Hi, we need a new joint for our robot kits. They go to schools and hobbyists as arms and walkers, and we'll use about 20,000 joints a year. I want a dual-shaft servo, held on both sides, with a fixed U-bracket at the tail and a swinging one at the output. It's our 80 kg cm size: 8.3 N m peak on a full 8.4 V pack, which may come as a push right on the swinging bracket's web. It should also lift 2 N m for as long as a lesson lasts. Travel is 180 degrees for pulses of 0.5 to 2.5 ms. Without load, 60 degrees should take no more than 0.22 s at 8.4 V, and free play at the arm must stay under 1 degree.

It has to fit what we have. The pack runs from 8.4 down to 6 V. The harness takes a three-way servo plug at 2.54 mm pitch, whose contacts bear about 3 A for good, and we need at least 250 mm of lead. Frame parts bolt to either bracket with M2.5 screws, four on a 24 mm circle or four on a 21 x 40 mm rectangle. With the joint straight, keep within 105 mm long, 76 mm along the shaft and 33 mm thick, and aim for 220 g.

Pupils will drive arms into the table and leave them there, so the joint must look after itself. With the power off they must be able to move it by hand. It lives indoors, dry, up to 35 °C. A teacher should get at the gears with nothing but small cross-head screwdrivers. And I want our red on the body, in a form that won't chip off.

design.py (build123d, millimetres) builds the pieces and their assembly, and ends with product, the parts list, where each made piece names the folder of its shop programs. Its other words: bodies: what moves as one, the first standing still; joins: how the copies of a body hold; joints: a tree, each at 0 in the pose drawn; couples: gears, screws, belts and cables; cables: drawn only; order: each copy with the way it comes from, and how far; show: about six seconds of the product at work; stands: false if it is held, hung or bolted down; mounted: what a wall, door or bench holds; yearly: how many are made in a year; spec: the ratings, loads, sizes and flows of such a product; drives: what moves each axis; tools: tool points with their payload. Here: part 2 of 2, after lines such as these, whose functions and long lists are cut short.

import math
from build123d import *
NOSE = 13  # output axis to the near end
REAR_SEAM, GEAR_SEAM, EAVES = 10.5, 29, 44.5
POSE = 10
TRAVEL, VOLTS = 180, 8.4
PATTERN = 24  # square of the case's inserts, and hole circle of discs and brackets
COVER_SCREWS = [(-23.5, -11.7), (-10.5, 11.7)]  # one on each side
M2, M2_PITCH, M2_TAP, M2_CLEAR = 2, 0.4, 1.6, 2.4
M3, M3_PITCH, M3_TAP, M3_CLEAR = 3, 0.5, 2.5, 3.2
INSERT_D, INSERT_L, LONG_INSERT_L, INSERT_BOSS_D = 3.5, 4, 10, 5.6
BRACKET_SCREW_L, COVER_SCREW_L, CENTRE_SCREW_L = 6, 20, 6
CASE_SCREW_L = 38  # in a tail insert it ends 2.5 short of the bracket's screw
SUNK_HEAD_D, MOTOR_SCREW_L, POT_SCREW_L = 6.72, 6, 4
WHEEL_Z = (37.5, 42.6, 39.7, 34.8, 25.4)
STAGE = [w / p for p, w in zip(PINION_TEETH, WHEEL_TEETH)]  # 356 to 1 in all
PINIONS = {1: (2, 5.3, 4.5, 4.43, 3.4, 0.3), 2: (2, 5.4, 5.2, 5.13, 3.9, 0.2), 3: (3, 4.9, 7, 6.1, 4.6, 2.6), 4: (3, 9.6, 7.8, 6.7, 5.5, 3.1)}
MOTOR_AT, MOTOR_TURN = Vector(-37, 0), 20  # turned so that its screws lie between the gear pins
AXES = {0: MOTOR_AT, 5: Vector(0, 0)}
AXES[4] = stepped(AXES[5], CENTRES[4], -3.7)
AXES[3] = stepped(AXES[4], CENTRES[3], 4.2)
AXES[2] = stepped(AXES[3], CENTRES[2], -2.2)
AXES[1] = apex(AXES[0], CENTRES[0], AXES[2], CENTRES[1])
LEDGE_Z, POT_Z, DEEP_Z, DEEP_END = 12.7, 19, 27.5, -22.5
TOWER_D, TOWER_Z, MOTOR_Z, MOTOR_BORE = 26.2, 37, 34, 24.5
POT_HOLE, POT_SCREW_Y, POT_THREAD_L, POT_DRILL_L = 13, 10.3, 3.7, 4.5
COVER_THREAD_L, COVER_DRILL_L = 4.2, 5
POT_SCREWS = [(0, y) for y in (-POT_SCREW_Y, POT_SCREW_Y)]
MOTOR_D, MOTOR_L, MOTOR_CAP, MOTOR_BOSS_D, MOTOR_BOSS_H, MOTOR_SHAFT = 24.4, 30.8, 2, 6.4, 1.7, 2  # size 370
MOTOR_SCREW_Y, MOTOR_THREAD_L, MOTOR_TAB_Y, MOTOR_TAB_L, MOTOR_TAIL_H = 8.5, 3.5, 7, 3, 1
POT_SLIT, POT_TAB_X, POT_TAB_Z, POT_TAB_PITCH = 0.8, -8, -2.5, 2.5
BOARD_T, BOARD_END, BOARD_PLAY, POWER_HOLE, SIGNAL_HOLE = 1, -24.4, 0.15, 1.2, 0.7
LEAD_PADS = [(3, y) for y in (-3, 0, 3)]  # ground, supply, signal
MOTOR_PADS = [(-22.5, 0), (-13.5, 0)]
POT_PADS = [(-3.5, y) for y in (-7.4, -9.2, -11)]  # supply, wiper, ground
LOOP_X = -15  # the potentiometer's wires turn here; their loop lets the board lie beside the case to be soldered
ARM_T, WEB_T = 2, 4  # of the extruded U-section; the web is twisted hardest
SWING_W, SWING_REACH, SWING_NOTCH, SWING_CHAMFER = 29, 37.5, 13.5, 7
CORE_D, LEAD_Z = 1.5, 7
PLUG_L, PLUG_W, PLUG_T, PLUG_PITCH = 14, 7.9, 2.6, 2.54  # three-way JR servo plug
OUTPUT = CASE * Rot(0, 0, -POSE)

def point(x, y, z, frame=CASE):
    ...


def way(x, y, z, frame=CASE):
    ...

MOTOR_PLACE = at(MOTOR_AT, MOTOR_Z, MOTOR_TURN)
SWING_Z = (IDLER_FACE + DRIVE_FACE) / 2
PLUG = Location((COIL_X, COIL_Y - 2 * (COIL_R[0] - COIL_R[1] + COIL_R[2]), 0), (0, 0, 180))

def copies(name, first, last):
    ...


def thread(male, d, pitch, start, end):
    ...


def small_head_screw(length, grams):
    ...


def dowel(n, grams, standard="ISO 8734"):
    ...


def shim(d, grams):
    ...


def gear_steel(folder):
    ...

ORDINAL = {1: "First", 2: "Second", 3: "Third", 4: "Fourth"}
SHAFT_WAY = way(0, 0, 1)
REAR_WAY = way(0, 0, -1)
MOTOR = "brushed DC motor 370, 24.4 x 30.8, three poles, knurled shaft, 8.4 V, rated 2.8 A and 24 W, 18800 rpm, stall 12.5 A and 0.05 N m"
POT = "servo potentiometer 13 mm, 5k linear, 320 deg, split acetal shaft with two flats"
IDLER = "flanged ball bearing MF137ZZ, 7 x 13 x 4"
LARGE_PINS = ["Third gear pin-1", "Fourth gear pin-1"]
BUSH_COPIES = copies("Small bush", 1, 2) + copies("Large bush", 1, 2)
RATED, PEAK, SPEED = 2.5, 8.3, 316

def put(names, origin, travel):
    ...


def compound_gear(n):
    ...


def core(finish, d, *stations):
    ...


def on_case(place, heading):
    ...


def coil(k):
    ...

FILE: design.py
def lead_core(k, finish):
    """Core k (-1, 0, 1) of the flat lead: from the board through the grommet and the swinging web to the plug."""
    x, y = LEAD_PADS[k + 1]
    return core(finish, CORE_D,
                on_case((x, y, LEDGE_Z - BOARD_T), (0, 0, -1)),
                on_case((NOSE - 4.5, k * CORE_D, LEAD_Z), (1, 0, 0)),
                on_case((NOSE + 2, k * CORE_D, LEAD_Z), (1, 0, 0)),
                on_case((NOSE + 11, k * CORE_D - 2, LEAD_Z + 6.5), (0.5, -0.1, 0.85)),
                ["output", point(SWING_REACH - WEB_T / 2, k * CORE_D, SWING_Z - 2, OUTPUT), way(1, 0, 0.4, OUTPUT)],
                *coil(k),
                ["case", point(0, k * PLUG_PITCH, PLUG_T / 2, PLUG), way(1, 0, 0, PLUG)])


def motor_wire(side, pad, finish):
    """From its terminal, flat behind the motor, and up to the board."""
    z = MOTOR_Z - MOTOR_L - MOTOR_TAIL_H
    return core(finish, 1.2,
                ["case", point(MOTOR_TAB_L, side * MOTOR_TAB_Y, z - MOTOR_Z + 0.15, MOTOR_PLACE), way(1, 0, 0, MOTOR_PLACE)],
                on_case((MOTOR_AT.X + MOTOR_D / 2 - 1.5, side * (MOTOR_TAB_Y - 1), z + 0.2), (1, -side * 0.4, 0)),
                on_case((*pad, LEDGE_Z - BOARD_T), (0, 0, 1)))


def sensor_wire(k, pad, finish):
    """From terminal k (-1, 0, 1) in a loop between the potentiometer and the motor, and back to the board."""
    (x, y), start, z = pad, k * POT_TAB_PITCH, POT_Z + POT_TAB_Z
    radius = (start - y) / 2
    return core(finish, 0.8,
                on_case((POT_TAB_X, start, z), (-1, 0, 0)),
                on_case((LOOP_X, start, z), (-1, 0, 0)),
                on_case((LOOP_X - radius, start - radius, z), (0, -1, 0)),
                on_case((LOOP_X, y, z), (1, 0, 0)),
                on_case((x - 3, y, z - 0.5), (1, 0, 0)),
                on_case((x, y, LEDGE_Z), (0, 0, -1)))


product = {
    "name": "Dual-shaft 80 kg cm robot servo with U-brackets",
    "yearly": 20000,
    "pieces": {
        "Middle case": {"folder": "middle_case", "material": "aluminium 6061-T6", "finish": "#dc0f48 anodised aluminium",
                        "threads": [thread(False, M2, M2_PITCH, (*p, GEAR_SEAM), (*p, GEAR_SEAM - COVER_THREAD_L)) for p in COVER_SCREWS]
                        + [thread(False, M2, M2_PITCH, (*p, POT_Z), (*p, POT_Z + POT_THREAD_L)) for p in POT_SCREWS]},
        # PBT takes up no water, so the covers keep their fits and the pins' spacing
        "Gear cover": {"folder": "gear_cover", "material": "PBT-GF30", "finish": "black plastic"},
        "Rear cover": {"folder": "rear_cover", "material": "PBT-GF30", "finish": "black plastic"},
        "Grommet": {"folder": "grommet", "material": "rubber NBR", "finish": "black rubber"},
        "Control board": {"folder": "control_board", "material": "FR4", "finish": "green plastic"},
        "Motor pinion": {"folder": "motor_pinion", "material": "brass C360", "finish": "brass"},
        **{f"{ORDINAL[n]} {kind}": gear_steel(f"{kind}_{n}") for n in PINIONS for kind in ("wheel", "pinion")},
        "Output gear": gear_steel("output_gear"),
        "Small bush": {"folder": "small_bush", "material": "brass C360", "finish": "brass"},
        "Large bush": {"folder": "large_bush", "material": "brass C360", "finish": "brass"},
        "Drive disc": {"folder": "drive_disc", "material": "aluminium 6061-T6", "finish": "anodised aluminium"},
        "Idler disc": {"folder": "idler_disc", "material": "aluminium 6061-T6", "finish": "anodised aluminium"},
        "Fixed bracket": {"folder": "fixed_bracket", "material": "aluminium 6061-T6", "finish": "anodised aluminium"},
        "Swing bracket": {"folder": "swing_bracket", "material": "aluminium 6061-T6", "finish": "anodised aluminium"},
        "Motor can": {"bought": MOTOR, "material": "steel", "finish": "zinc steel", "grams": 48,
                      "threads": [thread(False, M3, M3_PITCH, (0, y, 0), (0, y, -MOTOR_THREAD_L)) for y in (-MOTOR_SCREW_Y, MOTOR_SCREW_Y)]},
        "Motor shaft": {"bought": MOTOR, "material": "steel", "finish": "steel", "grams": 0.8},
        "Potentiometer body": {"bought": POT, "material": "PBT", "finish": "#24509a plastic", "grams": 1.6},
        "Potentiometer shaft": {"bought": POT, "material": "acetal (POM)", "finish": "white plastic", "grams": 0.1},
        "Output bearing outer ring": {"bought": "BEARING 688"},
        "Output bearing inner ring": {"bought": "BEARING 688"},
        "Idler bearing outer ring": {"bought": IDLER, "material": "bearing steel", "finish": "steel", "grams": 1.7},
        "Idler bearing inner ring": {"bought": IDLER, "material": "bearing steel", "finish": "steel", "grams": 0.6},
        "Small gear pin": dowel(1, 0.3, "DIN 6325, length js14"),
        "Third gear pin": dowel(3, 1.1),
        "Fourth gear pin": dowel(4, 1.4),
        "Small shim": shim(2, 0.02),
        "Large shim": shim(3, 0.02),
        "Insert": {"bought": f"INSERT M2.5x{INSERT_L}"},
        "Corner insert": {"bought": f"INSERT M2.5x{LONG_INSERT_L}"},
        "Bracket screw": small_head_screw(BRACKET_SCREW_L, 0.4),
        "Case screw": small_head_screw(CASE_SCREW_L, 1.4),
        "Cover screw": {"bought": f"ISO7045 M2x{COVER_SCREW_L}"},
        "Potentiometer screw": {"bought": f"ISO7045 M2x{POT_SCREW_L}"},
        "Motor screw": {"bought": f"ISO10642 M3x{MOTOR_SCREW_L}"},
        "Centre screw": {"bought": f"ISO7045 M3x{CENTRE_SCREW_L}", "finish": "blackened steel"},
        "Plug": {"bought": "servo plug JR, three ways, 2.54 mm pitch, keyed, contacts for 20 AWG", "material": "PA6", "finish": "black plastic", "grams": 0.6},
    },
    "bodies": {
        "case": ["Middle case-1"],
        "output": ["Output gear-1", "Potentiometer shaft-1", "Drive disc-1", "Centre screw-1", "Idler disc-1", "Idler bearing outer ring-1", "Swing bracket-1",
                   *copies("Output bearing inner ring", 1, 2), *copies("Bracket screw", 1, 10)],
        **{f"gear {n}": [f"{ORDINAL[n]} pinion-1", f"{ORDINAL[n]} wheel-1"] for n in PINIONS},
        "rotor": ["Motor shaft-1", "Motor pinion-1"],
    },
    "joins": [
        ["Motor pinion-1", "Motor shaft-1", "press"],
        *[[f"{ORDINAL[n]} wheel-1", f"{ORDINAL[n]} pinion-1", "press"] for n in PINIONS],
        *[[pin, "Middle case-1", "press"] for pin in LARGE_PINS],
        *[[bush, "Gear cover-1", "press"] for bush in BUSH_COPIES],
        *[["Rear cover-1", insert, "press"] for insert in copies("Corner insert", 1, 4) + copies("Insert", 1, 2)],
        *[["Gear cover-1", insert, "press"] for insert in copies("Insert", 3, 4)],
        ["Output bearing outer ring-1", "Middle case-1", "press"],
        ["Output bearing outer ring-2", "Gear cover-1", "press"],
        ["Idler bearing outer ring-1", "Idler disc-1", "press"],
    ],
    "joints": [
        {"name": "J1", "type": "hinge", "on": "case", "moves": "output", "at": point(0, 0, SWING_Z), "axis": SHAFT_WAY, "range": [POSE - TRAVEL / 2, POSE + TRAVEL / 2]},
        *[{"name": body, "type": "hinge", "on": "case", "moves": body, "at": point(AXES[n].X, AXES[n].Y, WHEEL_Z[max(n - 1, 0)]), "axis": SHAFT_WAY}
          for n, body in enumerate(["rotor", "gear 1", "gear 2", "gear 3", "gear 4"])],
    ],
    "couples": [
        {"follows": "gear 4", "drive": "J1", "ratio": -STAGE[4], "between": ["Fourth pinion-1", "Output gear-1"]},
        *[{"follows": f"gear {n}", "drive": f"gear {n + 1}", "ratio": -STAGE[n], "between": [f"{ORDINAL[n]} pinion-1", f"{ORDINAL[n + 1]} wheel-1"]} for n in (3, 2, 1)],
        {"follows": "rotor", "drive": "gear 1", "ratio": -STAGE[0], "between": ["Motor pinion-1", "First wheel-1"]},
    ],
    "drives": [{"joint": "J1", "by": ["Motor can-1", "Motor shaft-1"], "rated": RATED, "peak": PEAK, "speed": SPEED, "brake": False}],
    "tools": [{"on": "Swing bracket-1", "at": point(SWING_REACH, 0, SWING_Z, OUTPUT), "payload_kg": 6.6}],
    # VIN, 6 to 8.4 V, 9.5 A at most: from the robot's battery or regulator, by the red and black cores of the lead (20 AWG) to the board.
    #   D1 clamps it under 13 V; C1, C5 and C6 carry the bridge's ripple.
    # +3V3, 10 mA: from the regulator U2 on the board, for the controller U1, the current amplifier U5, the thermistor and the potentiometer.
    # Command: pulses of 0.5 to 2.5 ms, by the white core to an input of U1.
    # Motor: H-bridge Q1 to Q4 (35 A and more each), switched by the gate drivers U3 and U4, by two wires. It brakes by shorting the winding.
    #   The shunt R1 and U5 feed U1's comparator, which ends each pulse at 9.5 A. After one second at that current, or its equal in heat,
    #   U1 falls back to 2.8 A, which the plug bears for good; the second warms a contact by 20 K and the winding by 25 K.
    #   From 45 C at the thermistor beside the motor it falls back further; at 48 C it slows the arm, then shorts the winding through the bridge.
    # Potentiometer: analogue input of U1, by three wires. All wires are soldered to the board.
    # There is no brake, fan or stop button: the robot's own supply is fused and switched.
    "cables": [
        *[lead_core(k, finish) for k, finish in zip((-1, 0, 1), ("black plastic", "red plastic", "white plastic"))],
        *[motor_wire(side, pad, finish) for side, pad, finish in zip((-1, 1), MOTOR_PADS, ("red plastic", "black plastic"))],
        *[sensor_wire(k, pad, finish) for k, pad, finish in zip((-1, 0, 1), POT_PADS, ("red plastic", "yellow plastic", "black plastic"))],
    ],
    "order": [
        {"put": ["Middle case-1"]},
        put(["Output bearing outer ring-1", "Output bearing inner ring-1"], SHAFT_WAY, 25),
        put(LARGE_PINS, SHAFT_WAY, 25),
        {"group": "motor", "steps": [{"put": ["Motor can-1", "Motor shaft-1"]}, put("Motor pinion-1", SHAFT_WAY, 10)]},
        put("@motor", REAR_WAY, 40),  # with its two wires, and heat-sink paste on its face and in the tower
        put(copies("Motor screw", 1, 2), SHAFT_WAY, 20),  # with thread locker
        put(copies("Small gear pin", 1, 2), SHAFT_WAY, 15),
        put(["Potentiometer body-1", "Potentiometer shaft-1"], REAR_WAY, 25),  # with its three wires
        put(copies("Potentiometer screw", 1, 2), REAR_WAY, 25),
        put(copies("Small shim", 1, 2) + copies("Large shim", 1, 2), SHAFT_WAY, 30),
        put("Output gear-1", SHAFT_WAY, 35),
        *compound_gear(4), *compound_gear(3), *compound_gear(1), *compound_gear(2),
        {"group": "gear cover", "steps": [
            {"put": ["Gear cover-1"]},
            put(copies("Insert", 3, 4), SHAFT_WAY, 10),  # heat-set
            put(BUSH_COPIES, REAR_WAY, 25),
            put(["Output bearing outer ring-2", "Output bearing inner ring-2"], REAR_WAY, 25)]},
        put("@gear cover", SHAFT_WAY, 35),
        put(copies("Cover screw", 1, 2), SHAFT_WAY, 35),
        # the lead, with its plug crimped on, is threaded through the grommet; all eight wires are soldered beside the case, and the three go in together
        put(["Control board-1", "Grommet-1", "Plug-1"], REAR_WAY, 15),
        {"group": "rear cover", "steps": [
            {"put": ["Rear cover-1"]},
            put(copies("Corner insert", 1, 4) + copies("Insert", 1, 2), REAR_WAY, 20)]},  # heat-set
        put("@rear cover", REAR_WAY, 20),
        put(copies("Case screw", 1, 4), SHAFT_WAY, 55),
        put("Drive disc-1", SHAFT_WAY, 15),
        put("Centre screw-1", SHAFT_WAY, 15),  # with thread locker, as are the bracket screws
        {"group": "idler", "steps": [{"put": ["Idler disc-1"]}, put(["Idler bearing outer ring-1", "Idler bearing inner ring-1"], REAR_WAY, 10)]},
        put("@idler", REAR_WAY, 15),
        put("Swing bracket-1", way(1, 0, 0, OUTPUT), 35),  # the plug passes through the web's large hole first
        put(copies("Bracket screw", 1, 5), REAR_WAY, 15),
        put(copies("Bracket screw", 6, 10), SHAFT_WAY, 15),
        put("Fixed bracket-1", way(-1, 0, 0), 30),
        put(copies("Bracket screw", 11, 12), REAR_WAY, 15),
        put(copies("Bracket screw", 13, 14), SHAFT_WAY, 15),
    ],
    "show": [{"move": {"J1": POSE - TRAVEL / 2}, "seconds": 1.5}, {"move": {"J1": POSE}, "seconds": 1.5}, {"move": {"J1": -35}, "seconds": 1.5}, {"move": {"J1": 0}, "seconds": 1.5}],
    "stands": False,
    "mounted": ["Fixed bracket-1"],
    "spec": {"grams": 220,
             "volts": VOLTS, "loads": [{"joint": "J1", "newton_metres": PEAK}], "mates": [["Swing bracket-1", f"PCD {PATTERN}"], ["Fixed bracket-1", f"PCD {PATTERN}"]]},
}
